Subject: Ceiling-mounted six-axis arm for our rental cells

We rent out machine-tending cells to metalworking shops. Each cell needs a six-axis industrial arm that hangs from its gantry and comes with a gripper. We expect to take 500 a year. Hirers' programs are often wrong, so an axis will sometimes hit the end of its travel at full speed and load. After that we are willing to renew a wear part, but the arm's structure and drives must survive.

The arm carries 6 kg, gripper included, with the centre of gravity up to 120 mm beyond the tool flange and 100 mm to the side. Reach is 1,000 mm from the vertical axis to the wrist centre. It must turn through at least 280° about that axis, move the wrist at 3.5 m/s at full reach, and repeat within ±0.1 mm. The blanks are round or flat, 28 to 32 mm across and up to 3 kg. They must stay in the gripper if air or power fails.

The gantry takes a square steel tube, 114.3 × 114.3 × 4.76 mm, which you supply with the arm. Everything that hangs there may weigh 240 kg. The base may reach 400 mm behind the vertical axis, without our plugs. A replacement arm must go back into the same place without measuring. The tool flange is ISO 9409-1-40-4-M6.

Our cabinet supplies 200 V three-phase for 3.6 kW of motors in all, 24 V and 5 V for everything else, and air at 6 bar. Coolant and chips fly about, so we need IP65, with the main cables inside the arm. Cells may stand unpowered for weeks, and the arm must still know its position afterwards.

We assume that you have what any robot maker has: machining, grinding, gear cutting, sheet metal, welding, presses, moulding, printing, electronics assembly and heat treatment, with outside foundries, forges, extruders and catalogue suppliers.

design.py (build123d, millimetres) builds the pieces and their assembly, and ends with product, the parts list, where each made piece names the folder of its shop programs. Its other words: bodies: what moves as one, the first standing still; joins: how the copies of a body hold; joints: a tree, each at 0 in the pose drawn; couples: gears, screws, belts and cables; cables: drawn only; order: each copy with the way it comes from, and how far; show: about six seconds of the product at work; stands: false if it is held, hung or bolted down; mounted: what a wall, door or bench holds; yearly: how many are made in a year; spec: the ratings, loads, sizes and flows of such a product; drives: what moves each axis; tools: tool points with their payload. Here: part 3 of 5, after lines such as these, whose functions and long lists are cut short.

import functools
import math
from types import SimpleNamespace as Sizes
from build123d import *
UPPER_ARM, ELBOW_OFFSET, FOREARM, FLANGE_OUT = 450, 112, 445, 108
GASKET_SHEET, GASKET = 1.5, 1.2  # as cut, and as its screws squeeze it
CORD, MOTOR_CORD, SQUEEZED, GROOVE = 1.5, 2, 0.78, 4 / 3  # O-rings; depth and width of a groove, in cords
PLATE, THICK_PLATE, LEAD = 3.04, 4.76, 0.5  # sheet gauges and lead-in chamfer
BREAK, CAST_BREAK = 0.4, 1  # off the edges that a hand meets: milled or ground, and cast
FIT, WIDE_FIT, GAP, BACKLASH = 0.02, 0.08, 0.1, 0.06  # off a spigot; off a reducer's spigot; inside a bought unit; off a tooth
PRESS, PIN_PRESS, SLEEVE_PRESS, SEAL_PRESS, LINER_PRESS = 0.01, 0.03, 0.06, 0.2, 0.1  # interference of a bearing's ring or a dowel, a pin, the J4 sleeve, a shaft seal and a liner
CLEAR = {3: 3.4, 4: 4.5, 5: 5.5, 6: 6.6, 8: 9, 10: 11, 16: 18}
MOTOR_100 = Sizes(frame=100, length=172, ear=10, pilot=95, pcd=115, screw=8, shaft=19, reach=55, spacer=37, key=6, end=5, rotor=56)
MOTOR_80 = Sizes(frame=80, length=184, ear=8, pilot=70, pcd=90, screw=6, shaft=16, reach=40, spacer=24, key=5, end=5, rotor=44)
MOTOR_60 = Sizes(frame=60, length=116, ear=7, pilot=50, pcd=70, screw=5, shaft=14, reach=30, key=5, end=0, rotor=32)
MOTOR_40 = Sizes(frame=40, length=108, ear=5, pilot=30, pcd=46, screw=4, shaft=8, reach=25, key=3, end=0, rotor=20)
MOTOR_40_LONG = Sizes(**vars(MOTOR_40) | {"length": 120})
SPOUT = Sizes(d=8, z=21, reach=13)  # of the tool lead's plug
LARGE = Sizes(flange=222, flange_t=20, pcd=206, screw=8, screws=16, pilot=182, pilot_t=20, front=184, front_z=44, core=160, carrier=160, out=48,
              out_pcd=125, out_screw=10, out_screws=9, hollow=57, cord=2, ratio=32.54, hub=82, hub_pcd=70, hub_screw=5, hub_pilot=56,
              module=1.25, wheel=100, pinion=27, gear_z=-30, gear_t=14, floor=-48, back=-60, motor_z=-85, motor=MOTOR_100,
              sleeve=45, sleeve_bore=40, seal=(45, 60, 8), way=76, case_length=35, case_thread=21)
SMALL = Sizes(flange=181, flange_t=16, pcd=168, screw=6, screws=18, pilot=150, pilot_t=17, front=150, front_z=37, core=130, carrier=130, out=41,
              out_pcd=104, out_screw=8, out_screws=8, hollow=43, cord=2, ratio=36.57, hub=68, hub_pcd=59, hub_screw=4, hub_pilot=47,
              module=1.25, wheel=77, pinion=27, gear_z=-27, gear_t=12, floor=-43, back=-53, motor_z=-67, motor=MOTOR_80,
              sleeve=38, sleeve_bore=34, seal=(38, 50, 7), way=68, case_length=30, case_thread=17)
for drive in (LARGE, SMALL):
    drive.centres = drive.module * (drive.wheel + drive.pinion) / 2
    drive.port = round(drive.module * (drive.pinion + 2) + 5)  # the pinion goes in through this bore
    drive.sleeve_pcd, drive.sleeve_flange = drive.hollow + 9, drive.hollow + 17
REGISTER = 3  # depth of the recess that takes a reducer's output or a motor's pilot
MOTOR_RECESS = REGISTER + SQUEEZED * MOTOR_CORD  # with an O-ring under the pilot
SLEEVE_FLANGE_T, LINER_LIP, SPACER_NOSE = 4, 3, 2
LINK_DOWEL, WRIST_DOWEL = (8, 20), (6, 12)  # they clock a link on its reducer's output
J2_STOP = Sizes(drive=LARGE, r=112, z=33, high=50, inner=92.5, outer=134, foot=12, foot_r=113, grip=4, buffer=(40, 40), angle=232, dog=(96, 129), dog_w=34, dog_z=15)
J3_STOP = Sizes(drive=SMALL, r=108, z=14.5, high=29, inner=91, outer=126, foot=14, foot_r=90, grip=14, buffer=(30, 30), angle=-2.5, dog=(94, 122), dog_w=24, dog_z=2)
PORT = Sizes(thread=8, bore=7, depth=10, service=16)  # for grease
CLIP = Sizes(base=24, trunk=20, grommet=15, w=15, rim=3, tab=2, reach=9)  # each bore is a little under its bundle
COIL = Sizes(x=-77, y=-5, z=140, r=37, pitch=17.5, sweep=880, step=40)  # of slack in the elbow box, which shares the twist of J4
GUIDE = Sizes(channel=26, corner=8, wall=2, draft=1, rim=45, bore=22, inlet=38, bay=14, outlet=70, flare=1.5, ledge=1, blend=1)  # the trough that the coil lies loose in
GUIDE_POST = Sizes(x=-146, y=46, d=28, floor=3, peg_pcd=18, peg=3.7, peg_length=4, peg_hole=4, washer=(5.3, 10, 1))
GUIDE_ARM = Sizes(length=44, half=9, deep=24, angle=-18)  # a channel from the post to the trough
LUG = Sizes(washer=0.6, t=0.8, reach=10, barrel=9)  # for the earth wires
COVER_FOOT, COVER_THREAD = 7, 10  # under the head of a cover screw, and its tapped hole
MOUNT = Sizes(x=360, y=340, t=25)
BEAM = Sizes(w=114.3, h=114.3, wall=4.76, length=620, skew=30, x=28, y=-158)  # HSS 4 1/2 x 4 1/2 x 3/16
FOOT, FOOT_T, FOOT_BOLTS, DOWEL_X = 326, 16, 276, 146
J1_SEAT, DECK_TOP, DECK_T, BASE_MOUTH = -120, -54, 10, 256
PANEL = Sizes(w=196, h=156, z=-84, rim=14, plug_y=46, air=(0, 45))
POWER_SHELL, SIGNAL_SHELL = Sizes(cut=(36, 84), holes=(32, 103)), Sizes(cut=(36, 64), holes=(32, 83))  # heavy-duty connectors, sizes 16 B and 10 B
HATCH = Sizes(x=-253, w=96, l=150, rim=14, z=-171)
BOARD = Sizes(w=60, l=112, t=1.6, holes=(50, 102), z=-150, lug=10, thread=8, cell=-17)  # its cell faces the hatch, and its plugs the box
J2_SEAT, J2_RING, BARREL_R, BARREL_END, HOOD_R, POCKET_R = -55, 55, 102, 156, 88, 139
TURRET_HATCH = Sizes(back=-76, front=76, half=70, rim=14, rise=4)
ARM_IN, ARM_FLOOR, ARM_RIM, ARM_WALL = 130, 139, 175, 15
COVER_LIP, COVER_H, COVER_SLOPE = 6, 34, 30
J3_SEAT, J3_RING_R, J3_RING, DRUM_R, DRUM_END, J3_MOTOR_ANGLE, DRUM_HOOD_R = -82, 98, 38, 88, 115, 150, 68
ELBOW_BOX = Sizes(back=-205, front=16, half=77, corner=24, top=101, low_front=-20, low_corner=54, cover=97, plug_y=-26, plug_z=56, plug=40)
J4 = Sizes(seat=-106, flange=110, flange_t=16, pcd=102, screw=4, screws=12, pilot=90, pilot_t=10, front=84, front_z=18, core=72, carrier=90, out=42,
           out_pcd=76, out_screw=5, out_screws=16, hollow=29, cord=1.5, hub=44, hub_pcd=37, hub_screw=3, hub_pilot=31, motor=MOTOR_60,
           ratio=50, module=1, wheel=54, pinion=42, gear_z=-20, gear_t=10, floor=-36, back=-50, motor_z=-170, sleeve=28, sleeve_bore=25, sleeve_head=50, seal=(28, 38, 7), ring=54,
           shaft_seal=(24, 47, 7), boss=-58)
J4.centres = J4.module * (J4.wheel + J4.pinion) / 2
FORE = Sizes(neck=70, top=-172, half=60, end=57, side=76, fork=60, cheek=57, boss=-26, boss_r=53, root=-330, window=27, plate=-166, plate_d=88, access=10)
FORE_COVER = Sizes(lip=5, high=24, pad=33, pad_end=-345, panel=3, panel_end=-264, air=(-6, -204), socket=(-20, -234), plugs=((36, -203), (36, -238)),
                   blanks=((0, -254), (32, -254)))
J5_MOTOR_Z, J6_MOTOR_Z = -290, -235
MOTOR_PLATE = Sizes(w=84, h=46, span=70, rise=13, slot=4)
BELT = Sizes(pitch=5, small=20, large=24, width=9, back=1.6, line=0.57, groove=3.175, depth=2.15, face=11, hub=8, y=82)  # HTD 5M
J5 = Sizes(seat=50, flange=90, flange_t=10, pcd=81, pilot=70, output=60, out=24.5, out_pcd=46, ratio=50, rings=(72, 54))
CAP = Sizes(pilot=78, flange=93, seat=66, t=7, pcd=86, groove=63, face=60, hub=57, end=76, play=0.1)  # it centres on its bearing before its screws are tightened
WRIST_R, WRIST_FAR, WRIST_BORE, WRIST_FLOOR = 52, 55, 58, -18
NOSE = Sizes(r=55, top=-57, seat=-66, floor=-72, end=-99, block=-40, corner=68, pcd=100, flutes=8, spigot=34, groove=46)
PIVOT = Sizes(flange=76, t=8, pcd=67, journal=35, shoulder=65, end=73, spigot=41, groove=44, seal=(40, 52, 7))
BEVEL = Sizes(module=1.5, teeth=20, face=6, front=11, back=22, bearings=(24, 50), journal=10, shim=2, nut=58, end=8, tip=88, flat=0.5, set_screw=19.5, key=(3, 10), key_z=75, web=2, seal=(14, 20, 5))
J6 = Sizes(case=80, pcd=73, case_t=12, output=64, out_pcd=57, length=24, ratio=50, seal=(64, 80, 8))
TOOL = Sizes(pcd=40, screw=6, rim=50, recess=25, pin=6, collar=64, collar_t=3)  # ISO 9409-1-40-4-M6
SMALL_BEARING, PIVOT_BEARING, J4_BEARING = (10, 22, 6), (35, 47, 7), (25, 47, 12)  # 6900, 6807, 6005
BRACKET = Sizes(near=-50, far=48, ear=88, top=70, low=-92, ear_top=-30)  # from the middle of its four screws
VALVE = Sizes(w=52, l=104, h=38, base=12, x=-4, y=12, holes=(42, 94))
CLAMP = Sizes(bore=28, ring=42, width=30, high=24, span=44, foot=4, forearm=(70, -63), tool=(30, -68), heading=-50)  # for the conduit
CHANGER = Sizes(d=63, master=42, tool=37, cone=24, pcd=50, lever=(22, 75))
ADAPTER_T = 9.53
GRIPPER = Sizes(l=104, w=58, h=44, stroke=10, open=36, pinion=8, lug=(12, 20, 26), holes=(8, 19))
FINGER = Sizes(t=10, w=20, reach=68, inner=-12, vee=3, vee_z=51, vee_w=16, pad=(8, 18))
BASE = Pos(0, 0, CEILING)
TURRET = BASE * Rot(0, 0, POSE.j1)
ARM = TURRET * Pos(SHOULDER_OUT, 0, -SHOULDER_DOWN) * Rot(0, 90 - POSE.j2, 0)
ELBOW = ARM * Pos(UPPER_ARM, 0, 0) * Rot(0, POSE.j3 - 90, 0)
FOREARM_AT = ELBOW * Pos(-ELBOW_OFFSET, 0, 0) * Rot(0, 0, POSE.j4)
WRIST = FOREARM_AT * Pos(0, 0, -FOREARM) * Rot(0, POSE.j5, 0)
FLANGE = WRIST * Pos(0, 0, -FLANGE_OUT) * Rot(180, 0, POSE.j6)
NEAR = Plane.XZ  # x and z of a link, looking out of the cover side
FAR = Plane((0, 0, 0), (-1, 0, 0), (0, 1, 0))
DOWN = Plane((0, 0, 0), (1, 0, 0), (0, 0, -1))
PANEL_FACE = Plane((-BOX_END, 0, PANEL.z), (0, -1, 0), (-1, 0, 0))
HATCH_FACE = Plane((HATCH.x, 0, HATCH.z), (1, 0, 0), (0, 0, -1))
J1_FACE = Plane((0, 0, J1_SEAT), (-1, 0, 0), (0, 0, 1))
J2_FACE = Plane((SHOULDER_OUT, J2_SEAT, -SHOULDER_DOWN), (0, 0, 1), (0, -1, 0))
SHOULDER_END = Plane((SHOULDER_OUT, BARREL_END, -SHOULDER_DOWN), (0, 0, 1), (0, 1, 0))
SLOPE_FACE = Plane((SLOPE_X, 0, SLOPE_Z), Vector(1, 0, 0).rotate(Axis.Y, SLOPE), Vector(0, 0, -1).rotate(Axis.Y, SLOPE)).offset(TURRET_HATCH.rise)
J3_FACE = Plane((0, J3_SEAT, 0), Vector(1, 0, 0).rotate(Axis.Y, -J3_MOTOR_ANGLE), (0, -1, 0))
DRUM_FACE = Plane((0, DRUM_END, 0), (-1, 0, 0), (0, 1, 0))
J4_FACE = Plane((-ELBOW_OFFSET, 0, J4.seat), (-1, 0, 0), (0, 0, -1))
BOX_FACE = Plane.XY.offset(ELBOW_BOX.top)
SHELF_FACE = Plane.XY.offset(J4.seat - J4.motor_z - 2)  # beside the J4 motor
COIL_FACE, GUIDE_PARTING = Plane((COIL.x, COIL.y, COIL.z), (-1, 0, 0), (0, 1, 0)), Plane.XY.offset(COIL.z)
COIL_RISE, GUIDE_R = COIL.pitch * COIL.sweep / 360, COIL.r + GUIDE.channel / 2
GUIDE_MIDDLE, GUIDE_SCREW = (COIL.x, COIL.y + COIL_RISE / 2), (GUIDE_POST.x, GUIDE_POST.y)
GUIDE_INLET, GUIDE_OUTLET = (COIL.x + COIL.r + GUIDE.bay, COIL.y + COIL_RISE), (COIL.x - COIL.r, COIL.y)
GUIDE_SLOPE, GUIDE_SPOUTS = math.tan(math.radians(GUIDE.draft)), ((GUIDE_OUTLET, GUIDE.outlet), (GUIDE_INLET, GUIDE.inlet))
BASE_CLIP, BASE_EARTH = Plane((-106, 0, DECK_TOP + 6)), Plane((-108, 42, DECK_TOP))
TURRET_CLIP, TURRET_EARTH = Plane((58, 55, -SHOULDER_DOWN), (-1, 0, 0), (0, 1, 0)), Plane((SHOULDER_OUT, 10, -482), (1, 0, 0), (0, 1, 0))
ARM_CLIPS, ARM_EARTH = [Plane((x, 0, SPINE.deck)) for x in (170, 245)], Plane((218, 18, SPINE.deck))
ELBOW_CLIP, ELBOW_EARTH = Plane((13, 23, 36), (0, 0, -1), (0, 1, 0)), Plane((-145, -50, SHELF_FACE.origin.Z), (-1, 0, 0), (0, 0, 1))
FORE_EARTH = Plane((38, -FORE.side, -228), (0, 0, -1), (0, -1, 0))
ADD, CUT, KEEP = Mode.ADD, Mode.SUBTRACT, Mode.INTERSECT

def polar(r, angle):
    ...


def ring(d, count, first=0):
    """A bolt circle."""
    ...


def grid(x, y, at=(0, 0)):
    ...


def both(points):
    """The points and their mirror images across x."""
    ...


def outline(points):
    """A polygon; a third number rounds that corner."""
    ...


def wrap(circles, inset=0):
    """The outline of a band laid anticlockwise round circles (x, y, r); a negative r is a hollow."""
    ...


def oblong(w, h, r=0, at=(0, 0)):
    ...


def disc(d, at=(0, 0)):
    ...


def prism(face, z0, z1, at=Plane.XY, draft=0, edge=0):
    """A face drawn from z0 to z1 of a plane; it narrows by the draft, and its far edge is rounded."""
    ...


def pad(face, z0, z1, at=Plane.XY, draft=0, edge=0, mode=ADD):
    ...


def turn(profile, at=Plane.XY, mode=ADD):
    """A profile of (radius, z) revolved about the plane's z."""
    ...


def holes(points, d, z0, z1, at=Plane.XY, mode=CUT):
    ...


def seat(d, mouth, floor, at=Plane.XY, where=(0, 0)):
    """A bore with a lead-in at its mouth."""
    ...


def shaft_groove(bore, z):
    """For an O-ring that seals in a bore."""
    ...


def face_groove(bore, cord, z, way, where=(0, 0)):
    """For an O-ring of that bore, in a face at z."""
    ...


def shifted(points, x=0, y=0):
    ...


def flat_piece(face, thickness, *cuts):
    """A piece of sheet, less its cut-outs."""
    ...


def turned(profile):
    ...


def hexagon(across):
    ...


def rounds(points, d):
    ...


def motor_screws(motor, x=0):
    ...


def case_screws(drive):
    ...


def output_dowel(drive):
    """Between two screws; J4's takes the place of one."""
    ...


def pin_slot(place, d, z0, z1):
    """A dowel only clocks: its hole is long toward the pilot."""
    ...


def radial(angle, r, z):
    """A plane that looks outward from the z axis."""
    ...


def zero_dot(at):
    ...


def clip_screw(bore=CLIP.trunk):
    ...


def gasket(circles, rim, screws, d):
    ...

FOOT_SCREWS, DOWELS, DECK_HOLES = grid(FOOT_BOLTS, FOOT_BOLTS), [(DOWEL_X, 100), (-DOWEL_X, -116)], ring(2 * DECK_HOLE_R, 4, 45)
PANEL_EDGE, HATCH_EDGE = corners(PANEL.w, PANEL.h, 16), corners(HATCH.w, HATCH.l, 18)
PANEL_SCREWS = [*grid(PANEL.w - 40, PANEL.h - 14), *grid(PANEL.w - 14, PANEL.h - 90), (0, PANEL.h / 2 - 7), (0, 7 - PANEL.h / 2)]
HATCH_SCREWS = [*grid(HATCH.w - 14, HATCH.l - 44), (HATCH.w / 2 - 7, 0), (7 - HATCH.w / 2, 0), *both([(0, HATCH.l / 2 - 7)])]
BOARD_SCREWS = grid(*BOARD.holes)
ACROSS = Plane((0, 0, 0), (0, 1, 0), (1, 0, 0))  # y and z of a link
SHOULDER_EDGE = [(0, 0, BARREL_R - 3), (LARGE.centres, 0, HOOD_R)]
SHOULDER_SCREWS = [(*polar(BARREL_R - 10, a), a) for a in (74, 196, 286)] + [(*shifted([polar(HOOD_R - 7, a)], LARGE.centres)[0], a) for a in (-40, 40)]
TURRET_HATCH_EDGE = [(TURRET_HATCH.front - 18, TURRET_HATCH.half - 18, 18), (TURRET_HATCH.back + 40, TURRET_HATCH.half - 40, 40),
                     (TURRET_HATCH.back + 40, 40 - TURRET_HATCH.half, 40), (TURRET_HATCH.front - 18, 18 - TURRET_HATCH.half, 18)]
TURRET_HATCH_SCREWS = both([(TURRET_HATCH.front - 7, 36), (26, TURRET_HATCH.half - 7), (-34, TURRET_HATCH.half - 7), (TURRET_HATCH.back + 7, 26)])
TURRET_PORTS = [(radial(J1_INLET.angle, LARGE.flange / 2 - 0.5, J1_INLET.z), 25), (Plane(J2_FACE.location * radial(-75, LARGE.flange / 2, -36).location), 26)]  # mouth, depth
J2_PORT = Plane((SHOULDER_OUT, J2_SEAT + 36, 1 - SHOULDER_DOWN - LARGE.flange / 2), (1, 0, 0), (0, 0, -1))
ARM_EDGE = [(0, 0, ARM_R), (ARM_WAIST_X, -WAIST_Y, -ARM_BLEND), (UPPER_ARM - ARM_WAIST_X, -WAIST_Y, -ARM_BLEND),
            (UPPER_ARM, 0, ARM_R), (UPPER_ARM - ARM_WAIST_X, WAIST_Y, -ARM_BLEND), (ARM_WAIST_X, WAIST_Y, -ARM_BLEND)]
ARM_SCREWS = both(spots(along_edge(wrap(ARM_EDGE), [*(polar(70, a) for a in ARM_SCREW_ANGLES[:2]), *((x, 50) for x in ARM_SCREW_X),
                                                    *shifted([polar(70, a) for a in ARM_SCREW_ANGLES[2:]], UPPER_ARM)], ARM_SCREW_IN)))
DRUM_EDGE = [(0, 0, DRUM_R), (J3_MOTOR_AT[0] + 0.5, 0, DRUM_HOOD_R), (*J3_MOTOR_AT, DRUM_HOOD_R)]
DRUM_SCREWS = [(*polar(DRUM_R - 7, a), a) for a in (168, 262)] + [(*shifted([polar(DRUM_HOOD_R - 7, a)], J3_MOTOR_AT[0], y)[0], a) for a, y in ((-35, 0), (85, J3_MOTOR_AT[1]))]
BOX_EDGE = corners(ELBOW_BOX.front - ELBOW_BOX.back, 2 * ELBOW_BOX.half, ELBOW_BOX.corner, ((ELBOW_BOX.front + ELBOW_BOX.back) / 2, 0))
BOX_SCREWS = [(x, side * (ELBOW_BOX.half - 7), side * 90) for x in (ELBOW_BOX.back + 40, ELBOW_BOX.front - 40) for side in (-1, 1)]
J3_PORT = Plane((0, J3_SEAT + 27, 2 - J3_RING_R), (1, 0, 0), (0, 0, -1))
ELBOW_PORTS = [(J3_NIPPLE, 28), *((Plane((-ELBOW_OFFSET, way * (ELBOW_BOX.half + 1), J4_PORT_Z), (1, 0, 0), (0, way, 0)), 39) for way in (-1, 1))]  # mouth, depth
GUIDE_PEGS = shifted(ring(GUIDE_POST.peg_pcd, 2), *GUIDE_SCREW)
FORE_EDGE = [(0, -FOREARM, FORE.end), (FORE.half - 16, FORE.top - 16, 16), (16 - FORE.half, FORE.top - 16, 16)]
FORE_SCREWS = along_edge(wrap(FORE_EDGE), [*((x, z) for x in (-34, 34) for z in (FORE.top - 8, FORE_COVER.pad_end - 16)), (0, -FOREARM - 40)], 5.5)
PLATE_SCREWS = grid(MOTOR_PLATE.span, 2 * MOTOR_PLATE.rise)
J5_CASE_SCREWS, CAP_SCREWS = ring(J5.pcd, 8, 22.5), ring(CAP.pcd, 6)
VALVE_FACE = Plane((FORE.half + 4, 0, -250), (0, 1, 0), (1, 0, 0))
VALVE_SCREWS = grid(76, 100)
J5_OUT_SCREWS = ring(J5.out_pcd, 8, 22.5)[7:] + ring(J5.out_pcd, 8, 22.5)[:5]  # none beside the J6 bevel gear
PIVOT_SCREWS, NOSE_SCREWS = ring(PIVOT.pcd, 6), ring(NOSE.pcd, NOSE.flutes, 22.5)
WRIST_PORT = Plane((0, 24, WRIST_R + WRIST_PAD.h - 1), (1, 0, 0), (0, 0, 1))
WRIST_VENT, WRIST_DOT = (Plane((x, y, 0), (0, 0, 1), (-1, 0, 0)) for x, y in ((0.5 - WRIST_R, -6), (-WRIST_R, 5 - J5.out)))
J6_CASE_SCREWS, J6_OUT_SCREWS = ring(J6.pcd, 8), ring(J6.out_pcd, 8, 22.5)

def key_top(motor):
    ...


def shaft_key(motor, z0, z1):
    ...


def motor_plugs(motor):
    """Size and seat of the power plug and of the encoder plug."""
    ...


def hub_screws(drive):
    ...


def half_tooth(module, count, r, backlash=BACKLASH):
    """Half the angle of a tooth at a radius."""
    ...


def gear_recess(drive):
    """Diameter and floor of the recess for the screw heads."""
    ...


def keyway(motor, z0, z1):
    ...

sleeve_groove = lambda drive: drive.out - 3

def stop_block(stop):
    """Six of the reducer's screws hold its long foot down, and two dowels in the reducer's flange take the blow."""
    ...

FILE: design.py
def make_j3_stop():
    return stop_block(J3_STOP)


def make_harness_clamp(bore):
    """Rubber-lined P-clip, DIN 3016; x runs along the bundle."""
    lift, ((_, y),) = bore / 2 + CLIP.rim, clip_screw(bore)
    with BuildPart() as clip:
        pad(oblong(CLIP.w - 3, 8 - y, 3, (0, (y - 4) / 2)), 0, CLIP.tab)
        holes([(0, lift)], 2 * lift - 1, -CLIP.w / 2, CLIP.w / 2, ACROSS, ADD)
        holes([(0, lift)], bore, -CLIP.w / 2, CLIP.w / 2, ACROSS)
        holes([(0, y)], CLEAR[5], 0, CLIP.tab)
    return clip.part


def make_harness_bush():
    """A slit rubber bush that grips the cables in the mouth of the J4 sleeve."""
    r = (J4.sleeve_bore + 2 * SEAL_PRESS) / 2
    return turned([(CLIP.grommet / 2, -12), (r - 0.8, -12), (r, -10), (r, 0), (r + 3, 0), (r + 3, 2), (CLIP.grommet / 2, 2)])


def coil_station(angle):
    """A plane across the coil, so far back from its end over J4; z looks toward that end."""
    return Plane(COIL_FACE.location * Plane((*polar(COIL.r, angle), COIL.pitch * angle / 360), (0, 0, 1), (*polar(1, angle - 90), 0)).location)


def guide_bowl(wall, top):
    """The inside of the trough, or with a wall its outside, up to top over the coil's axis."""
    r, half, at = GUIDE_R + wall, (COIL_RISE + GUIDE.channel) / 2 + wall, (*GUIDE_MIDDLE, COIL.z)
    with BuildPart() as bowl:
        pad(wrap([(0, 0, r), (0, 2 * r, r + 2 * r * GUIDE_SLOPE)]), -r, r, Plane(at, (1, 0, 0), (0, -1, 0)))
        pad(outline(both([(z, half + z * GUIDE_SLOPE) for z in (top, -2 * r)])), -2 * r, 2 * r, Plane(at, (0, 0, 1), (1, 0, 0)), mode=KEEP)
        cheeks, mouth = bowl.faces().sort_by(Axis.Y), bowl.faces().sort_by(Axis.Z)[-1]
        fillet(cheeks[0].edges() + cheeks[-1].edges() - mouth.edges(), GUIDE.corner + wall)
    return bowl.part

def guide_room():
    bore = GUIDE.bore / 2
    with BuildPart() as room:
        add(guide_bowl(0, GUIDE.rim))
        for place, length in GUIDE_SPOUTS:
            turn([(0, GUIDE.rim), (bore + (length + GUIDE.rim) * GUIDE_SLOPE, GUIDE.rim), (bore, 2 * GUIDE.flare - length, 8), (bore + GUIDE.flare, -length - 1), (0, -length - 1)], Plane((*place, COIL.z)))
            fillet(room.edges(Select.NEW), GUIDE.flare)
    return room.part


def make_coil_guide():
    """An open trough on a hollow post, with a spout for each end of the coil. It grips nothing: the harness turns and slides in it."""
    g, post, at, root, foot = GUIDE, GUIDE_POST, GUIDE_PARTING, GUIDE.wall + GUIDE.ledge, SHELF_FACE.origin.Z - COIL.z
    arm, lean = GUIDE_ARM, GUIDE_ARM.deep * GUIDE_SLOPE
    leg = [(g.wall, arm.half - g.wall, 2 * g.blend), (arm.deep, arm.half - g.wall + lean), (arm.deep, arm.half - lean), (0, arm.half)]
    with BuildPart() as collar:
        pad(oblong(2 * (GUIDE_R + root), COIL_RISE + g.channel + 2 * root, g.corner + root, GUIDE_MIDDLE), 0, g.rim, at, g.draft)
        pad(disc(g.bore + 2 * (root + g.inlet * GUIDE_SLOPE), GUIDE_INLET), 0, g.rim, at, g.draft)
        fillet(collar.edges(Select.NEW), g.blend)
    with BuildPart() as guide:
        add(guide_bowl(g.wall, 0))
        for place, length in GUIDE_SPOUTS:
            pad(disc(g.bore + 2 * (g.wall + length * GUIDE_SLOPE), place), 0, -length, at, g.draft)
            fillet(guide.edges(Select.NEW), g.blend)
        pad(disc(post.d, GUIDE_SCREW), 0, foot, at, g.draft, g.blend)
        pad(outline([*leg, *((z, -y, *r) for z, y, *r in reversed(leg))]), 0, arm.length, Plane((*GUIDE_SCREW, COIL.z), (0, 0, -1), (*polar(1, arm.angle), 0)))
        fillet(guide.edges(Select.NEW), g.blend)
        add(collar.part)
        for place in GUIDE_PEGS:
            turn([(0, 0), (post.peg / 2, 0), (post.peg / 2, LEAD - post.peg_length), (post.peg / 2 - LEAD, -post.peg_length), (0, -post.peg_length)], Plane((*place, SHELF_FACE.origin.Z)))
        add(guide_room(), mode=CUT)
        pad(disc(post.d - 2 * g.wall, GUIDE_SCREW), 0, foot + post.floor, at, g.draft, g.blend, CUT)
        holes([GUIDE_SCREW], CLEAR[5], 0, post.floor, SHELF_FACE)
    return guide.part


# Wrist drives
J5_FACE = Plane((0, -J5.seat, -FOREARM), (1, 0, 0), (0, -1, 0))
J5_INPUT_TIP = BELT.y + BELT.face - J5.seat


def make_j5_reducer_case():
    pilot, front = (J5.pilot - FIT) / 2, J5.out + 2.5 - J5.seat
    with BuildPart() as case:
        turn([((J5.output + GAP) / 2, front), (pilot - 1, front), (pilot, front + 1), (pilot, 0), (J5.flange / 2, 0), (J5.flange / 2, J5.flange_t), (28, J5.flange_t),
              (25, J5.flange_t + 10), (6 + GAP / 2, J5.flange_t + 10), (6 + GAP / 2, 0.5), ((J5.output + GAP) / 2, 0.5)])
        face_groove(J5.rings[0], CORD, 0, 1)
        holes(J5_CASE_SCREWS, CLEAR[4], 0, J5.flange_t)
    return case.part


def make_j5_reducer_output():
    face, spigot = J5.out - J5.seat, 10 - FIT / 2
    with BuildPart() as output:
        turn([(0, face - 5), (spigot - LEAD, face - 5), (spigot, face - 5 + LEAD), (spigot, face), (J5.output / 2, face), (J5.output / 2, 0), (24 + GAP / 2, 0), (24 + GAP / 2, -11), (0, -11)])
        face_groove(J5.rings[1], CORD, face, 1)
        holes(J5_OUT_SCREWS, 5, face, face + 12)
    return output.part


def make_j5_reducer_input():
    r = (BEVEL.end - FIT) / 2
    with BuildPart() as shaft:
        turn([(0, -10.5), (24, -10.5), (24, 0), (6, 0), (6, BELT.y - BELT.hub - J5.seat), (r, BELT.y - BELT.hub - J5.seat), (r, J5_INPUT_TIP - LEAD), (r - LEAD, J5_INPUT_TIP), (0, J5_INPUT_TIP)])
        shaft_key(MOTOR_40, BELT.y - BELT.hub - J5.seat + 1, J5_INPUT_TIP - 1)
    return shaft.part


J6_BACK, J6_FRONT, J6_SPIGOT, J6_HUB = -NOSE.floor, J6.length - NOSE.floor, FLANGE_OUT - 6.5, BEVEL.tip + BEVEL.web


def make_j6_reducer_case():
    r, bore = (J6.case - FIT) / 2, 28 + GAP / 2
    with BuildPart() as case:
        turn([(bore, J6_BACK), (r - LEAD, J6_BACK), (r, J6_BACK + LEAD), (r, J6_BACK + J6.case_t), (bore, J6_BACK + J6.case_t)])
        holes(J6_CASE_SCREWS, CLEAR[3], J6_BACK, J6_BACK + J6.case_t)
    return case.part


def make_j6_reducer_output():
    spigot, step = (TOOL.recess - FIT) / 2, J6_BACK + J6.case_t + 0.5
    with BuildPart() as output:
        turn([(20 + GAP / 2, J6_BACK + 1), (28, J6_BACK + 1), (28, step), (J6.output / 2, step), (J6.output / 2, J6_FRONT), (spigot, J6_FRONT), (spigot, J6_SPIGOT - LEAD),
              (spigot - LEAD, J6_SPIGOT), (PORT.thread / 2, J6_SPIGOT), (PORT.thread / 2, J6_HUB + 1), (8, J6_HUB + 1), (8, BEVEL.tip + 1), (20 + GAP / 2, BEVEL.tip + 1)])
        holes(J6_OUT_SCREWS, 3, J6_FRONT, J6_FRONT - 8)
        pin_slot(TOOL_PIN, WRIST_DOWEL[0], J6_FRONT - WRIST_DOWEL[1] / 2, J6_FRONT)
    return output.part


def make_j6_reducer_input():
    """The wave generator: keyed, and drawn on to the end of its shaft by a screw."""
    with BuildPart() as generator:
        turn([(CLEAR[3] / 2, J6_BACK + 2), (20, J6_BACK + 2), (20, BEVEL.tip), (7, BEVEL.tip), (7, J6_HUB), (CLEAR[3] / 2, J6_HUB)])
        seat(BEVEL.end, J6_BACK + 2, BEVEL.tip)
        keyway(MOTOR_40, J6_BACK + 2, BEVEL.tip - 4)
    return generator.part


def pulley_r(teeth):
    return teeth * BELT.pitch / math.tau - BELT.line


def pulley_profile(teeth):
    """Teeth from z = 0; the guide flange and the hub lie behind them."""
    r, bore = pulley_r(teeth), BEVEL.end / 2
    return [(bore + LEAD, -BELT.hub), (10 - LEAD, -BELT.hub), (10, LEAD - BELT.hub), (10, -1.2), (r + 2.5, -1.2), (r + 2.5, 0), (r, 0), (r, BELT.face),
            (bore + LEAD, BELT.face), (bore, BELT.face - LEAD), (bore, LEAD - BELT.hub)]


PULLEY_SCREW_Z = -4.5


def pulley(teeth):
    groove = wrap([(pulley_r(teeth) + x, 0, BELT.groove / 2) for x in (BELT.groove / 2 - BELT.depth, 2)])
    with BuildPart() as wheel:
        turn(pulley_profile(teeth))
        add([prism(groove.moved(Rot(0, 0, 360 * k / teeth)), 0, BELT.face) for k in range(teeth)], mode=CUT)
        holes([(0, 0)], 4, 0, 11, radial(0, 0, PULLEY_SCREW_Z))
        keyway(MOTOR_40, -BELT.hub, BELT.face)
    return wheel.part


def make_small_pulley():
    return pulley(BELT.small)


def make_large_pulley():
    return pulley(BELT.large)


def make_belt(motor_z, motor_teeth, wrist_teeth):
    wheels = [(0, motor_z, pulley_r(motor_teeth)), (0, -FOREARM, pulley_r(wrist_teeth))]
    runs = [edge for edge in wrap(wheels).edges() if edge.geom_type == GeomType.LINE]
    with BuildPart() as belt:
        pad(wrap(wheels, -BELT.back), 0, BELT.width)
        pad(wrap(wheels), 0, BELT.width, mode=CUT)
        holes([tuple(run @ (k * BELT.pitch / run.length))[:2] for run in runs for k in range(3, int(run.length / BELT.pitch) - 2)], 2.9, 0, BELT.width, mode=ADD)
    return belt.part


def make_motor_plate():
    slots = [wrap([(x, y + way * MOTOR_PLATE.slot / 2, CLEAR[4] / 2) for way in (-1, 1)]) for x, y in PLATE_SCREWS]
    return flat_piece(oblong(MOTOR_PLATE.w, MOTOR_PLATE.h, 4), THICK_PLATE, disc(MOTOR_40.pilot + 0.3), *slots, *rounds(motor_screws(MOTOR_40), 4))


def make_mitre_gear():
    """z runs from the cone's apex; a gap lies on x."""
    m, cone = BEVEL.module, BEVEL.module * BEVEL.teeth / math.sqrt(2)
    on_cone = lambda along, h: ((along + h * along / cone) / math.sqrt(2), (along - h * along / cone) / math.sqrt(2))
    virtual, toe = BEVEL.teeth * math.sqrt(2), cone - BEVEL.face
    side = [(h, (cone + h) * math.radians(180 / virtual - half_tooth(m, virtual, cone + h, 0.15))) for h in (-1.25 * m, -0.6 * m, 0, 0.6 * m, 1.3 * m)]
    section = lambda along: Wire.make_polygon([(on_cone(along, h)[0], t * along / cone, on_cone(along, h)[1]) for h, t in both(side)])
    gap = Solid.make_loft([section(toe - 1.5), section(cone + 1)], ruled=True)
    with BuildPart() as mitre:
        turn([(BEVEL.journal / 2, BEVEL.front), (on_cone(toe, -2 * m)[0] - 1, BEVEL.front), on_cone(toe, -2 * m), on_cone(toe, m), on_cone(cone, m), on_cone(cone, -2.2 * m),
              (12, on_cone(cone, -2.2 * m)[1]), (12, BEVEL.back), (BEVEL.journal / 2, BEVEL.back)])
        add([gap.rotate(Axis.Z, 360 * k / BEVEL.teeth) for k in range(BEVEL.teeth)], mode=CUT)
        holes([(0, 0)], 3, 0, 13, radial(0, 0, BEVEL.set_screw))
    return mitre.part


BEVEL_THREAD_END = BEVEL.nut + 6.5


def bevel_shaft_profile():
    r, end = BEVEL.journal / 2, (BEVEL.end - FIT) / 2
    return [(0, BEVEL.front - 2), (6.5, BEVEL.front - 2), (6.5, BEVEL.front), (r, BEVEL.front), (r, BEVEL_THREAD_END - 0.6), (r - 0.6, BEVEL_THREAD_END),
            (end, BEVEL_THREAD_END), (end, BEVEL.tip - LEAD), (end - LEAD, BEVEL.tip), (0, BEVEL.tip)]


BEVEL_FLAT, END_THREAD = (BEVEL.set_screw - 2.5, BEVEL.set_screw + 2.5), 7
KEY_SEAT = radial(0, key_top(MOTOR_40) - BEVEL.key[0], BEVEL.key_z)


def key_outline(inset=0):
    w, length = BEVEL.key
    return wrap([(way * (length - w) / 2, 0, w / 2) for way in (-1, 1)], inset)


def make_key():
    """DIN 6885 A, in the size that servo motors have on their 8 mm shafts, since the same pulleys go on both."""
    return flat_piece(key_outline(), BEVEL.key[0])


def make_bevel_shaft():
    with BuildPart() as shaft:
        turn(bevel_shaft_profile())
        pad(oblong(4, BEVEL.journal, at=(BEVEL.journal / 2 - BEVEL.flat + 2, 0)), *BEVEL_FLAT, mode=CUT)
        pad(key_outline(), 0, BEVEL.key[0], KEY_SEAT, mode=CUT)
        holes([(0, 0)], 3, BEVEL.tip, BEVEL.tip - END_THREAD)
    return shaft.part


def spacer_profile(length, shaft=BEVEL.journal, outside=13.5):
    return [(shaft / 2 + 0.05, 0), (outside / 2, 0), (outside / 2, length), (shaft / 2 + 0.05, length)]


BEARING_SPAN = BEVEL.bearings[1] - BEVEL.bearings[0] - SMALL_BEARING[2]


def make_bevel_shim():
    return turned(spacer_profile(BEVEL.shim))


def bearing_spacer_profile():
    """On the cross shaft the seal runs on it; its tapered ends lead the lip on, and touch the inner rings only."""
    bore, r = spacer_profile(BEARING_SPAN)[0][0], BEVEL.seal[0] / 2
    return [(bore, 0), (r - LEAD, 0), (r, 1.5), (r, BEARING_SPAN - 1.5), (r - LEAD, BEARING_SPAN), (bore, BEARING_SPAN)]


def make_bearing_spacer():
    return turned(bearing_spacer_profile())


CROSS_SEAL_Z = BEVEL.bearings[1] - 1


def pivot_profile(grind=0):
    """Outside run the seal and the bearing of J5; inside lie the cross shaft's bearings, with its seal between them."""
    (near, far), flange, seat_z = BEVEL.bearings, (PIVOT.flange - 3 * FIT) / 2, WRIST_FAR - PIVOT.t
    track, journal = PIVOT.seal[0] / 2, (PIVOT.journal + PRESS) / 2
    bore, spigot, seal, ledge = (SMALL_BEARING[1] - PRESS) / 2, (WRIST_BORE - 2 * WIDE_FIT) / 2, BEVEL.seal[1] / 2, CROSS_SEAL_Z - BEVEL.seal[2]
    return [(bore + LEAD, near), (16, near), (17, near + 1), (17, PIVOT.spigot), (spigot - LEAD, PIVOT.spigot), (spigot, PIVOT.spigot + LEAD), (spigot, seat_z),
            (flange - LEAD, seat_z), (flange, seat_z + LEAD), (flange, WRIST_FAR), (track + grind, WRIST_FAR), (track + grind, PIVOT.shoulder - 1.5 - 2 * grind), (track - 0.75, PIVOT.shoulder),
            (journal + grind, PIVOT.shoulder), (journal + grind, PIVOT.end - 1 - 2 * grind), (journal - LEAD, PIVOT.end), (13.5, PIVOT.end), (13.5, far + 6),
            (bore + LEAD, far + 6), (bore, far + 6 - LEAD), (bore, far), (seal + 0.3, far), (seal, far - 0.6), (seal, ledge), (9.5, ledge), (9.5, near + 6), (bore, near + 6), (bore, near + LEAD)]


def make_wrist_pivot():
    with BuildPart() as pivot:
        turn(pivot_profile())
        shaft_groove(WRIST_BORE, PIVOT.groove)
        holes(PIVOT_SCREWS, CLEAR[4], WRIST_FAR - PIVOT.t, WRIST_FAR)
    return pivot.part


def cap_profile():
    """Its hub holds the seal, and behind it the bearing, whose outer ring floats."""
    pilot, hub, top = (CAP.pilot - CAP.play) / 2, CAP.hub / 2, CAP.seat + CAP.t
    seal, ledge, bore, floor = PIVOT.seal[1] / 2, FORE.cheek + PIVOT.seal[2], PIVOT_BEARING[1] / 2, PIVOT.shoulder + PIVOT_BEARING[2] + 0.5
    return [(seal + LEAD, FORE.cheek), (hub, FORE.cheek), (hub, CAP.face), (pilot - LEAD, CAP.face), (pilot, CAP.face + LEAD), (pilot, CAP.seat), (CAP.flange / 2, CAP.seat), (CAP.flange / 2, top),
            (hub, top), (hub, CAP.end), (bore - 2, CAP.end), (bore - 2, floor), (bore, floor), (bore, ledge + LEAD), (bore + LEAD, ledge), (seal, ledge), (seal, FORE.cheek + LEAD)]


def make_bearing_cap():
    with BuildPart() as cap:
        turn(cap_profile())
        shaft_groove(CAP.pilot, CAP.groove)
        holes(CAP_SCREWS, CLEAR[3], CAP.seat, CAP.seat + CAP.t)
    return cap.part


TOOL_SCREWS, TOOL_PIN, FLANGE_BACK = ring(TOOL.pcd, 4, 45), (TOOL.pcd / 2, 0), J6_FRONT - FLANGE_OUT
FLANGE_DOT = Plane((J6.out_pcd / 2 + 1, 0, FLANGE_BACK + TOOL.collar_t))


def flange_profile():
    bore, rim, collar = TOOL.recess / 2, (TOOL.rim - FIT) / 2, FLANGE_BACK + TOOL.collar_t
    return [(bore + LEAD, FLANGE_BACK), (TOOL.collar / 2, FLANGE_BACK), (TOOL.collar / 2, collar - LEAD), (TOOL.collar / 2 - LEAD, collar), (rim, collar),
            (rim, -LEAD), (rim - LEAD, 0), (bore + LEAD, 0), (bore, -LEAD), (bore, FLANGE_BACK + LEAD)]


def make_tool_flange():
    with BuildPart() as flange:
        turn(flange_profile())
        holes(TOOL_SCREWS, TOOL.screw, FLANGE_BACK, 0)
        holes([TOOL_PIN], TOOL.pin, FLANGE_BACK, 0)
        holes(J6_OUT_SCREWS, CLEAR[3], FLANGE_BACK, FLANGE_BACK + TOOL.collar_t)
        zero_dot(FLANGE_DOT)
    return flange.part


# Plates and gaskets
PLUG_PLACES = [(-PANEL.plug_y, 0), (PANEL.plug_y, 0)]
SHELLS = list(zip((POWER_SHELL, SIGNAL_SHELL), PLUG_PLACES))
CONNECTOR_SCREWS = [p for shell, at in SHELLS for p in grid(*shell.holes, at)]


def make_connector_plate():
    return flat_piece(wrap(PANEL_EDGE), THICK_PLATE, *rounds(PANEL_SCREWS, CLEAR[5]), *(oblong(*shell.cut, 2, at) for shell, at in SHELLS),
                      *rounds(CONNECTOR_SCREWS, 4), disc(10, PANEL.air))


def make_earth_lug():
    """A ring terminal with its barrel bent up."""
    with BuildPart() as lug:
        pad(wrap([(0, 0, 5), (-LUG.reach, 0, 2.5)]), 0, LUG.t)
        holes([(-LUG.reach, 0)], 4.6, 0, LUG.barrel, mode=ADD)
        holes([(0, 0)], 5.3, 0, LUG.t)
    return lug.part


def make_battery_hatch():
    return flat_piece(wrap(HATCH_EDGE), PLATE, *rounds(HATCH_SCREWS, CLEAR[5]))


def make_turret_hatch():
    return flat_piece(wrap(TURRET_HATCH_EDGE), PLATE, *rounds(TURRET_HATCH_SCREWS, CLEAR[5]))


def make_encoder_board():
    pegs = grid(12, 46.5, (BOARD.cell, 0))[1::2]  # of the AA cell holder
    return flat_piece(oblong(BOARD.w, BOARD.l, 3), BOARD.t, *rounds(BOARD_SCREWS, 3.2), *rounds(pegs, 2.6))


def make_connector_gasket():
    return gasket(PANEL_EDGE, PANEL.rim, PANEL_SCREWS, 5)


def make_battery_gasket():
    return gasket(HATCH_EDGE, HATCH.rim, HATCH_SCREWS, 5)


def make_turret_gasket():
    return gasket(TURRET_HATCH_EDGE, TURRET_HATCH.rim, TURRET_HATCH_SCREWS, 5)


def make_shoulder_gasket():
    return gasket(SHOULDER_EDGE, 14, SHOULDER_SCREWS, 5)


def make_arm_gasket():
    return gasket(ARM_EDGE, ARM_WALL, ARM_SCREWS, 5)


def make_drum_gasket():
    return gasket(DRUM_EDGE, 13, DRUM_SCREWS, 5)


def make_box_gasket():
    return gasket(BOX_EDGE, 13, BOX_SCREWS, 5)


def make_forearm_gasket():
    return gasket(FORE_EDGE, 10, FORE_SCREWS, 4)


# Connectors and fittings
def make_connector(shell):
    """Heavy-duty bulkhead housing, with its insert and locking lever."""
    (w, l), span = shell.cut, shell.holes[1]
    with BuildPart() as connector:
        pad(oblong(43, span + 10, 5), 0, 4)
        pad(oblong(43, span - 10, 6), 4, 29, edge=1)
        pad(oblong(w - 2, l - 4, 2), 0, -18)
        pad(oblong(w - 1, l, 3), 29, 12, mode=CUT)
        holes([(x, y) for x in (-8, 8) for y in range(-24, 25, 8)], 2.5, 12, 24, mode=ADD)
        for side in (-1, 1):
            pad(oblong(4, 46, 1, (side * 23, 0)), 12, 36, edge=0.8)
        holes(grid(*shell.holes), CLEAR[4], 0, 4)
    return connector.part


def make_air_fitting():
    """Push-in bulkhead fitting, M10 x 1, for 8 mm tube outside and 6 mm inside."""
    with BuildPart() as fitting:
        pad(hexagon(14), 0, 7)
        turn([(0, -16), (4.2, -16), (4.2, -9), (5, -8), (5, 0), (6.5, 0.5), (6.5, 15), (5, 15), (5, 16.5), (7, 16.5), (7, 18), (0, 18)])
        holes([(0, 0)], 4, -16, 18)
        holes([(0, 0)], 8, 6, 18)
        holes([(0, 0)], 6, -16, -8)
    return fitting.part


def make_signal_socket():
    """Round panel socket, M16 x 1.5, with the tool lead's angled plug in it."""
    with BuildPart() as socket:
        pad(hexagon(20), 0, 4)
        turn([(0, -12), (7, -12), (8, -11), (8, 0), (9.5, 0.5), (9.5, 14), (7, 16), (7, 26), (5, 28), (0, 28)])
        holes([(0, SPOUT.z)], SPOUT.d, 0, -SPOUT.reach, ACROSS, ADD)
    return socket.part


def make_blanking_cap():
    r = ELBOW_BOX.plug / 2
    return turned([(0, 20), (r - 2.5, 20, 6), (r - 2.5, -7), (r - 0.5, -7), (r + 1, -4.2), (r, -4.2), (r, 0), (r + 6, 0), (r + 6, 14, 6), (r - 2, 23, 8), (0, 23)])


# Frame
BEAM_AT = BASE * Pos(BEAM.x, BEAM.y, MOUNT.t + BEAM.h / 2) * Rot(0, 0, 90 + BEAM.skew)
BEAM_CAP_FACE = Plane((BEAM.x, BEAM.y, MOUNT.t + BEAM.h / 2), (1, 0, 0), (0, -1, 0))


def mount_outline():
    return oblong(MOUNT.x, MOUNT.y, 5)


def make_mounting_plate():
    with BuildPart() as plate:
        pad(mount_outline(), 0, MOUNT.t)
        chamfer(plate.faces().filter_by(Axis.Z).edges(), BREAK)
        for place in FOOT_SCREWS:
            seat(16, MOUNT.t, 0, where=place)
        holes(DOWELS, 10 - PIN_PRESS, 0, MOUNT.t)
    return plate.part


def make_beam():
    with BuildPart() as beam:
        pad(oblong(BEAM.w, BEAM.h, 2 * BEAM.wall), -BEAM.w, BEAM.length, ACROSS)
        pad(oblong(BEAM.w - 2 * BEAM.wall, BEAM.h - 2 * BEAM.wall, BEAM.wall), -BEAM.w, BEAM.length, ACROSS, mode=CUT)
        split(bisect_by=Plane((0, 0, 0), z_dir=(*polar(1, -BEAM.skew), 0)))
        mitred, square = beam.faces().filter_by(lambda face: face.inner_wires()).sort_by(Axis.X)
        fillet(mitred.outer_wire().edges() + square.edges(), BREAK)
    return beam.part


def make_beam_cap():
    return flat_piece(oblong(round(BEAM.w / math.cos(math.radians(BEAM.skew))) - 4, BEAM.h - 4, 9), THICK_PLATE)


# Valve, tool changer and gripper
VALVE_BOLTS = grid(*VALVE.holes, (VALVE.x, VALVE.y))[::2]
FOREARM_CLAMP = Pos(*CLAMP.forearm, THICK_PLATE) * Rot(0, 0, 90)
TOOL_CLAMP = Pos(*CLAMP.tool) * Rot(180, 0, CLAMP.heading)
CLAMP_HOLES = [(-CLAMP.span / 2, 0), (CLAMP.span / 2, 0)]
CHANGER_END = CHANGER.master + CHANGER.tool
GRIPPER_SCREWS = ring(CHANGER.pcd, 4, 45)
VALVE_INLET, VALVE_OUTLETS = (5, VALVE.y - VALVE.l / 2, 28), ((-14, VALVE.y + VALVE.l / 2, 28), (2, VALVE.y + VALVE.l / 2, 28))


def clamp_screws(place):
    return [tuple((place * Pos(*p)).position)[:2] for p in CLAMP_HOLES]


def make_valve_bracket():
    b = BRACKET
    edge = [(b.near, b.low, 6), (b.ear, b.low, 6), (b.ear, b.ear_top, 6), (b.far, b.ear_top, 6), (b.far, b.top, 6), (b.near, b.top, 6)]
    return flat_piece(outline(edge), THICK_PLATE, *rounds(VALVE_SCREWS, CLEAR[5]), *rounds([*VALVE_BOLTS, *clamp_screws(FOREARM_CLAMP)], 4))


def make_valve():
    """5/2 solenoid valve on its sub-base, with push-in ports and a junction for the tool's signals."""
    at = (VALVE.x, VALVE.y)
    with BuildPart() as valve:
        pad(oblong(VALVE.w, VALVE.l, 2, at), 0, VALVE.base)
        pad(oblong(VALVE.w - 20, VALVE.l, 2, at), VALVE.base, VALVE.h, edge=1.5)
        pad(oblong(VALVE.w - 8, 30, 2, (VALVE.x, VALVE.y + 16)), VALVE.base, VALVE.h + 8, edge=1.5)
        for (x, y, z), way, d in ((VALVE_INLET, -1, 8), *((p, 1, 4) for p in VALVE_OUTLETS)):
            port = Plane((x, y, z), (1, 0, 0), (0, way, 0))
            holes([(0, 0)], d + 5, -2, 18 if d > 4 else 10, port, ADD)
            holes([(0, 0)], d, 4, 18, port)
        holes(VALVE_BOLTS, CLEAR[4], 0, VALVE.base)
    return valve.part


def make_conduit_clamp():
    with BuildPart() as clamp:
        pad(oblong(CLAMP.span + 12, 18, 4), 0, CLAMP.foot)
        pad(oblong(CLAMP.width - 2, 16, 2), CLAMP.foot, CLAMP.high - 10)
        holes([(0, CLAMP.high)], CLAMP.ring, -CLAMP.width / 2, CLAMP.width / 2, ACROSS, ADD)
        holes([(0, CLAMP.high)], CLAMP.bore, -CLAMP.width / 2, CLAMP.width / 2, ACROSS)
        holes(CLAMP_HOLES, CLEAR[4], 0, CLAMP.foot)
    return clamp.part


def make_tool_changer():
    r, spigot = CHANGER.d / 2, (TOOL.recess - FIT) / 2
    with BuildPart() as changer:
        turn([(0, -4), (spigot - LEAD, -4), (spigot, LEAD - 4), (spigot, 0), (r - 1, 0), (r, 1), (r, CHANGER.master - 1), (r - 1, CHANGER.master), (0, CHANGER.master)])
        seat(CHANGER.cone, CHANGER.master, CHANGER.master - 22)
        holes(TOOL_SCREWS, CLEAR[6], 0, 12)
        holes(TOOL_SCREWS, 11, 12, CHANGER.master)
        pad(wrap([(TOOL_PIN[0] + x, 0, (TOOL.pin + FIT) / 2) for x in (-0.5, 0.5)]), 0, 8, mode=CUT)
        pad(oblong(10, 20, 1, (r - 3, 0)), CHANGER.lever[0] - 4, CHANGER.master - 2)
    return changer.part


def make_changer_lever():
    (top, low), r = CHANGER.lever, CHANGER.d / 2 + 2
    with BuildPart() as lever:
        pad(outline(shifted([(y, x, 3) for x, y in both([(top, 9), (top + 12, 6), (low - 12, 13), (low, 11)])], 12)), r, r + 7, ACROSS, edge=1.5)
    return lever.part


def make_changer_tool_half():
    r, pin = CHANGER.d / 2, (CHANGER.cone - FIT) / 2
    with BuildPart() as half:
        turn([(0, CHANGER.master - 20), (pin - 2, CHANGER.master - 20), (pin, CHANGER.master - 17), (pin, CHANGER.master), (r - 1, CHANGER.master), (r, CHANGER.master + 1),
              (r, CHANGER_END - 1), (r - 1, CHANGER_END), (0, CHANGER_END)])
        holes(GRIPPER_SCREWS, 6, CHANGER_END, CHANGER_END - 14)
    return half.part


def make_tool_plate():
    ears = clamp_screws(TOOL_CLAMP)
    edge = wrap([(0, 0, 36), *((*p, 11) for p in sorted(ears))])
    return flat_piece(edge, ADAPTER_T, *rounds(GRIPPER_SCREWS, CLEAR[6]), *rounds(ears, 4))


GRIPPER_SLOT = (2 * (GRIPPER.open + 6), 20.1, GRIPPER.h - 16)  # length, width, floor
GRIPPER_PORTS = [(x, -GRIPPER.w / 2, 14) for x in (-38, -28)]


def make_gripper_body():
    length, width, floor = GRIPPER_SLOT
    with BuildPart() as body:
        pad(oblong(GRIPPER.l, GRIPPER.w, 4), 0, GRIPPER.h, edge=1)
        pad(oblong(length, width), floor, GRIPPER.h, mode=CUT)
        pad(oblong(length, width + 4), floor, floor + 6.1, mode=CUT)
        pad(oblong(2 * (GRIPPER.open - GRIPPER.stroke - GRIPPER.lug[0]), width), GRIPPER.h - 4, GRIPPER.h)
        holes([(0, 0)], 4, floor - 4, GRIPPER.h - 1)
        holes(GRIPPER_SCREWS, CLEAR[6], 0, 12)
        holes(GRIPPER_SCREWS, 10.6, 12, GRIPPER.h)
        for port in GRIPPER_PORTS:
            holes([(0, 0)], 4, 0, -8, Plane(port, (1, 0, 0), (0, -1, 0)))
    return body.part


def make_gripper_jaw():
    """A rack that runs in the body's T-slot, and the lug for the finger."""
    (thick, wide, high), floor, rack = GRIPPER.lug, GRIPPER_SLOT[2] + 0.05, GRIPPER.pinion / 2 + GAP
    with BuildPart() as jaw:
        pad(oblong(thick + 6, wide + 4, at=(GRIPPER.open + 3 - thick / 2, 0)), floor, floor + 6)
        pad(outline([(-2, rack), (GRIPPER.open, rack), (GRIPPER.open, wide / 2 + 2), (-2, wide / 2 + 2)]), floor, floor + 6)
        pad(oblong(thick, wide, at=(GRIPPER.open - thick / 2, 0)), floor, GRIPPER.h + high)
        holes([(0, GRIPPER.h + z) for z in GRIPPER.holes], 5, GRIPPER.open, GRIPPER.open - thick, ACROSS)
    return jaw.part


def make_gripper_pinion():
    """It keeps the two racks in step."""
    floor, r, axle = GRIPPER_SLOT[2], GRIPPER.pinion / 2, 2 - FIT
    return turned([(0, floor - 3.95), (axle, floor - 3.95), (axle, floor + GAP), (r, floor + GAP), (r, floor + 6), (axle, floor + 6), (axle, GRIPPER.h - 1.05), (0, GRIPPER.h - 1.05)])


def finger_outline():
    """In the plane of the stroke, from the lug's outer face; the vee holds round work."""
    f, step = FINGER, GRIPPER.lug[2] + 1
    tip = [(f.inner - 4, f.reach), (f.inner - 4, f.vee_z + f.vee_w / 2), (f.inner - 4 + f.vee, f.vee_z, 5), (f.inner - 4, f.vee_z - f.vee_w / 2)]
    return [(0, 2), (f.t, 2, 2), (f.t, step + 10, 10), (f.inner + 4, f.reach, 2), *tip, (f.inner - 4, step + 4, 2), (0, step + 4, 3.3)]


def make_finger():
    with BuildPart() as finger:
        pad(outline(finger_outline()), -FINGER.w / 2, FINGER.w / 2, NEAR)
        holes([(0, z) for z in GRIPPER.holes], CLEAR[5], 0, FINGER.t, ACROSS)
    return finger.part


PAD_SEATS = [Plane((FINGER.inner - 4, 0, FINGER.vee_z + way * (FINGER.vee_w + FINGER.pad[0] + 1) / 2), (0, 0, 1), (-1, 0, 0)) for way in (-1, 1)]


def make_finger_pad():
    """One lies on each side of the vee: flat work bears on their faces, round work on their edges."""
    return flat_piece(oblong(*FINGER.pad, 1.5), GASKET_SHEET)


# Where the drives, covers and fittings sit
OVER = Rot(180, 0, 0)
on = lambda link, face, z=0: link * face.location * Pos(0, 0, z)

J1 = Sizes(name="J1", size="Large", copy=1, drive=LARGE, stop=None, housing="turret", link="base", at=on(TURRET, J1_FACE), out=BASE * Pos(0, 0, J1_SEAT),
           head=DECK_TOP - 1 - J1_SEAT, out_length=35)
J2 = Sizes(name="J2", size="Large", copy=2, drive=LARGE, stop=J2_STOP, housing="turret", link="upper arm", at=on(TURRET, J2_FACE), out=on(ARM, NEAR, -J2_SEAT),
           head=ARM_FLOOR - 1 + J2_SEAT, out_length=50)
J3 = Sizes(name="J3", size="Small", copy=1, drive=SMALL, stop=J3_STOP, housing="elbow", link="upper arm", at=on(ELBOW, J3_FACE), out=on(ARM * Pos(UPPER_ARM, 0, 0), NEAR, -J3_SEAT),
           head=ARM_FLOOR - 1 + J3_SEAT, out_length=30)
for joint in (J1, J2, J3):
    joint.motor = joint.at * Pos(joint.drive.centres, 0, joint.drive.motor_z)
    joint.spacer = joint.motor * Pos(0, 0, REGISTER)
    joint.pinion = joint.spacer * Pos(0, 0, joint.drive.motor.spacer)
    joint.washer = joint.pinion * Pos(0, 0, joint.drive.gear_t + 2)
    joint.seal = joint.at * Pos(0, 0, joint.drive.floor - 1 - joint.drive.seal[2])
    joint.case_ring = joint.at * Pos(0, 0, SQUEEZED * joint.drive.cord / 2)
    joint.motor_ring = joint.motor * Pos(0, 0, MOTOR_RECESS - SQUEEZED * MOTOR_CORD / 2)
    joint.sleeve_ring = joint.out * Pos(0, 0, sleeve_groove(joint.drive))
    joint.liner = joint.out * Pos(0, 0, joint.drive.out + SLEEVE_FLANGE_T)
    joint.dowel = joint.out * Pos(*output_dowel(joint.drive), joint.drive.out - LINK_DOWEL[1] / 2)
    joint.block = joint.at * Pos(0, 0, joint.drive.flange_t) * Rot(0, 0, joint.stop.middle if joint.stop else 0)
ARM_AT, FORE_NEAR, FORE_FAR = on(ARM, NEAR), on(FOREARM_AT, NEAR), on(FOREARM_AT, FAR)
J4_AT, J4_OUT_AT, J5_AT = on(ELBOW, J4_FACE), on(FOREARM_AT, DOWN, -J4.seat), on(FOREARM_AT, J5_FACE)
J4_SHAFT_AT = J4_AT * Pos(J4.centres, 0, 0) * Rot(0, 0, 180 / J4.pinion)
J4_MOTOR, J5_MOTOR, J6_MOTOR = J4_AT * Pos(J4.centres, 0, J4.motor_z) * Rot(0, 0, 90), FORE_NEAR * Pos(0, J5_MOTOR_Z, FORE.side), FORE_FAR * Pos(0, J6_MOTOR_Z, FORE.side)
CROSS_AT, NOSE_AT, CAP_AT = on(WRIST, FAR), on(WRIST, DOWN), FORE_FAR * Pos(0, -FOREARM, 0)
J6_SHAFT_AT = NOSE_AT * Rot(0, 0, 180 / BEVEL.teeth)
BEVEL_SHAFTS = (CROSS_AT, J6_SHAFT_AT)
MOTOR_PULLEYS = [motor * Pos(0, 0, BELT.y + BELT.face - FORE.side) * OVER for motor in (J5_MOTOR, J6_MOTOR)]
WRIST_PULLEYS = [J5_AT * Pos(0, 0, BELT.y - J5.seat), CROSS_AT * Pos(0, 0, BELT.y)]
PANEL_AT, HATCH_AT, SLOPE_AT, SHOULDER_AT = on(BASE, PANEL_FACE), on(BASE, HATCH_FACE), on(TURRET, SLOPE_FACE), on(TURRET, SHOULDER_END)
DRUM_AT, BOX_AT, VALVE_AT = on(ELBOW, DRUM_FACE), on(ELBOW, BOX_FACE), on(FOREARM_AT, VALVE_FACE)
SEALED, IN_GROOVE = Pos(0, 0, GASKET), Pos(0, 0, SQUEEZED * CORD / 2)
PLUGS_AT, BOARD_AT = PANEL_AT * Pos(0, 0, GASKET + THICK_PLATE), BASE * Pos(HATCH.x, 0, BOARD.z)
DOWEL_AT, DIAMOND_AT = (BASE * Pos(*p, -8) * Rot(0, 0, math.degrees(math.atan2(DOWELS[0][1] - DOWELS[1][1], 2 * DOWEL_X))) for p in DOWELS)
COVER_PANEL = FORE_NEAR * Pos(0, 0, FORE.side + GASKET + FORE_COVER.pad + FORE_COVER.panel)
CLIPS = [on(BASE, BASE_CLIP), on(TURRET, TURRET_CLIP), *(on(ARM_AT, at) for at in ARM_CLIPS), on(ELBOW, ELBOW_CLIP)]
CLIP_SCREWS = [at * Pos(*clip_screw(bore)[0], CLIP.tab) for at, bore in zip(CLIPS, (CLIP.base, CLIP.base, *[CLIP.trunk] * 3))]
EARTHS = {"base": on(BASE, BASE_EARTH), "turret": on(TURRET, TURRET_EARTH), "upper arm": on(ARM_AT, ARM_EARTH), "elbow": on(ELBOW, ELBOW_EARTH), "forearm": on(FOREARM_AT, FORE_EARTH)}
MOTORS = [("turret", "Large", 1, J1.motor, MOTOR_100), ("turret", "Large", 2, J2.motor, MOTOR_100), ("elbow", "Small", 1, J3.motor, MOTOR_80),
          ("elbow", "J4", 1, J4_MOTOR, MOTOR_60), ("forearm", "J5", 1, J5_MOTOR, MOTOR_40_LONG), ("forearm", "Wrist", 1, J6_MOTOR, MOTOR_40)]  # body, name, copy, place, sizes
POWER_PLUGS, FEEDBACK_PLUGS = ([on(at, motor_plugs(motor)[k][1]) for *_, at, motor in MOTORS] for k in (0, 1))
GREASE_PLUGS = [on(TURRET, J2_PORT), on(ELBOW, J3_PORT), on(WRIST, WRIST_PORT)]
TAPER_PLUGS = [*(on(TURRET, port) for port, _ in TURRET_PORTS), *(on(ELBOW, port) for port, _ in ELBOW_PORTS[1:]), *(BASE * Pos(*p, DECK_TOP) for p in DECK_HOLES),
               on(WRIST, WRIST_VENT), FLANGE * Pos(0, 0, J6_SPIGOT - FLANGE_OUT)]
TOOL_PLATE_AT = FLANGE * Pos(0, 0, CHANGER_END)
GRIPPER_AT = TOOL_PLATE_AT * Pos(0, 0, ADAPTER_T)
JAWS = [GRIPPER_AT, GRIPPER_AT * Rot(0, 0, 180)]
FINGERS = [jaw * Pos(GRIPPER.open, 0, GRIPPER.h) for jaw in JAWS]


def fixing(d, length, body, at, points, z, way=1, grade=""):
    """A set of ISO 4762 screws whose heads bear at z of a frame and stand toward way."""
    return Sizes(d=d, length=length, body=body, grade=grade, places=[at * Pos(*p[:2], z) * (OVER if way < 0 else Pos()) for p in points])


SCREWS = {
    "Foot screw": fixing(16, 40, "base", BASE, FOOT_SCREWS, -FOOT_T, -1),
    "Connector plate screw": fixing(5, 12, "base", PANEL_AT, PANEL_SCREWS, GASKET + THICK_PLATE),
    "Connector screw, thread lock": fixing(4, 8, "base", PLUGS_AT, CONNECTOR_SCREWS, 4),
    "Battery hatch screw": fixing(5, 12, "base", HATCH_AT, HATCH_SCREWS, GASKET + PLATE),
    "Board screw": fixing(3, 8, "base", BOARD_AT, BOARD_SCREWS, 0, -1),
    "Turret hatch screw": fixing(5, 12, "turret", SLOPE_AT, TURRET_HATCH_SCREWS, GASKET + PLATE),
    "Shoulder cover screw": fixing(5, 16, "turret", SHOULDER_AT, SHOULDER_SCREWS, GASKET + COVER_FOOT),
    "Arm cover screw": fixing(5, 16, "upper arm", ARM_AT, ARM_SCREWS, ARM_RIM + GASKET + COVER_LIP - 0.5),
    "Elbow motor cover screw": fixing(5, 16, "elbow", DRUM_AT, DRUM_SCREWS, GASKET + COVER_FOOT),
    "Elbow box cover screw": fixing(5, 16, "elbow", BOX_AT, BOX_SCREWS, GASKET + COVER_FOOT),
    "J4 case screw": fixing(4, 25, "elbow", J4_AT, case_screws(J4), J4.flange_t),
    "J4 gear screw, thread lock": fixing(3, 12, "J4 input", J4_AT, hub_screws(J4), gear_recess(J4)[1], -1),
    "J4 motor screw": fixing(5, 16, "elbow", J4_MOTOR, motor_screws(MOTOR_60), -MOTOR_60.ear, -1),
    "Coil guide screw, thread lock": fixing(5, 12, "elbow", on(ELBOW, SHELF_FACE), [GUIDE_SCREW], GUIDE_POST.floor + GUIDE_POST.washer[2]),
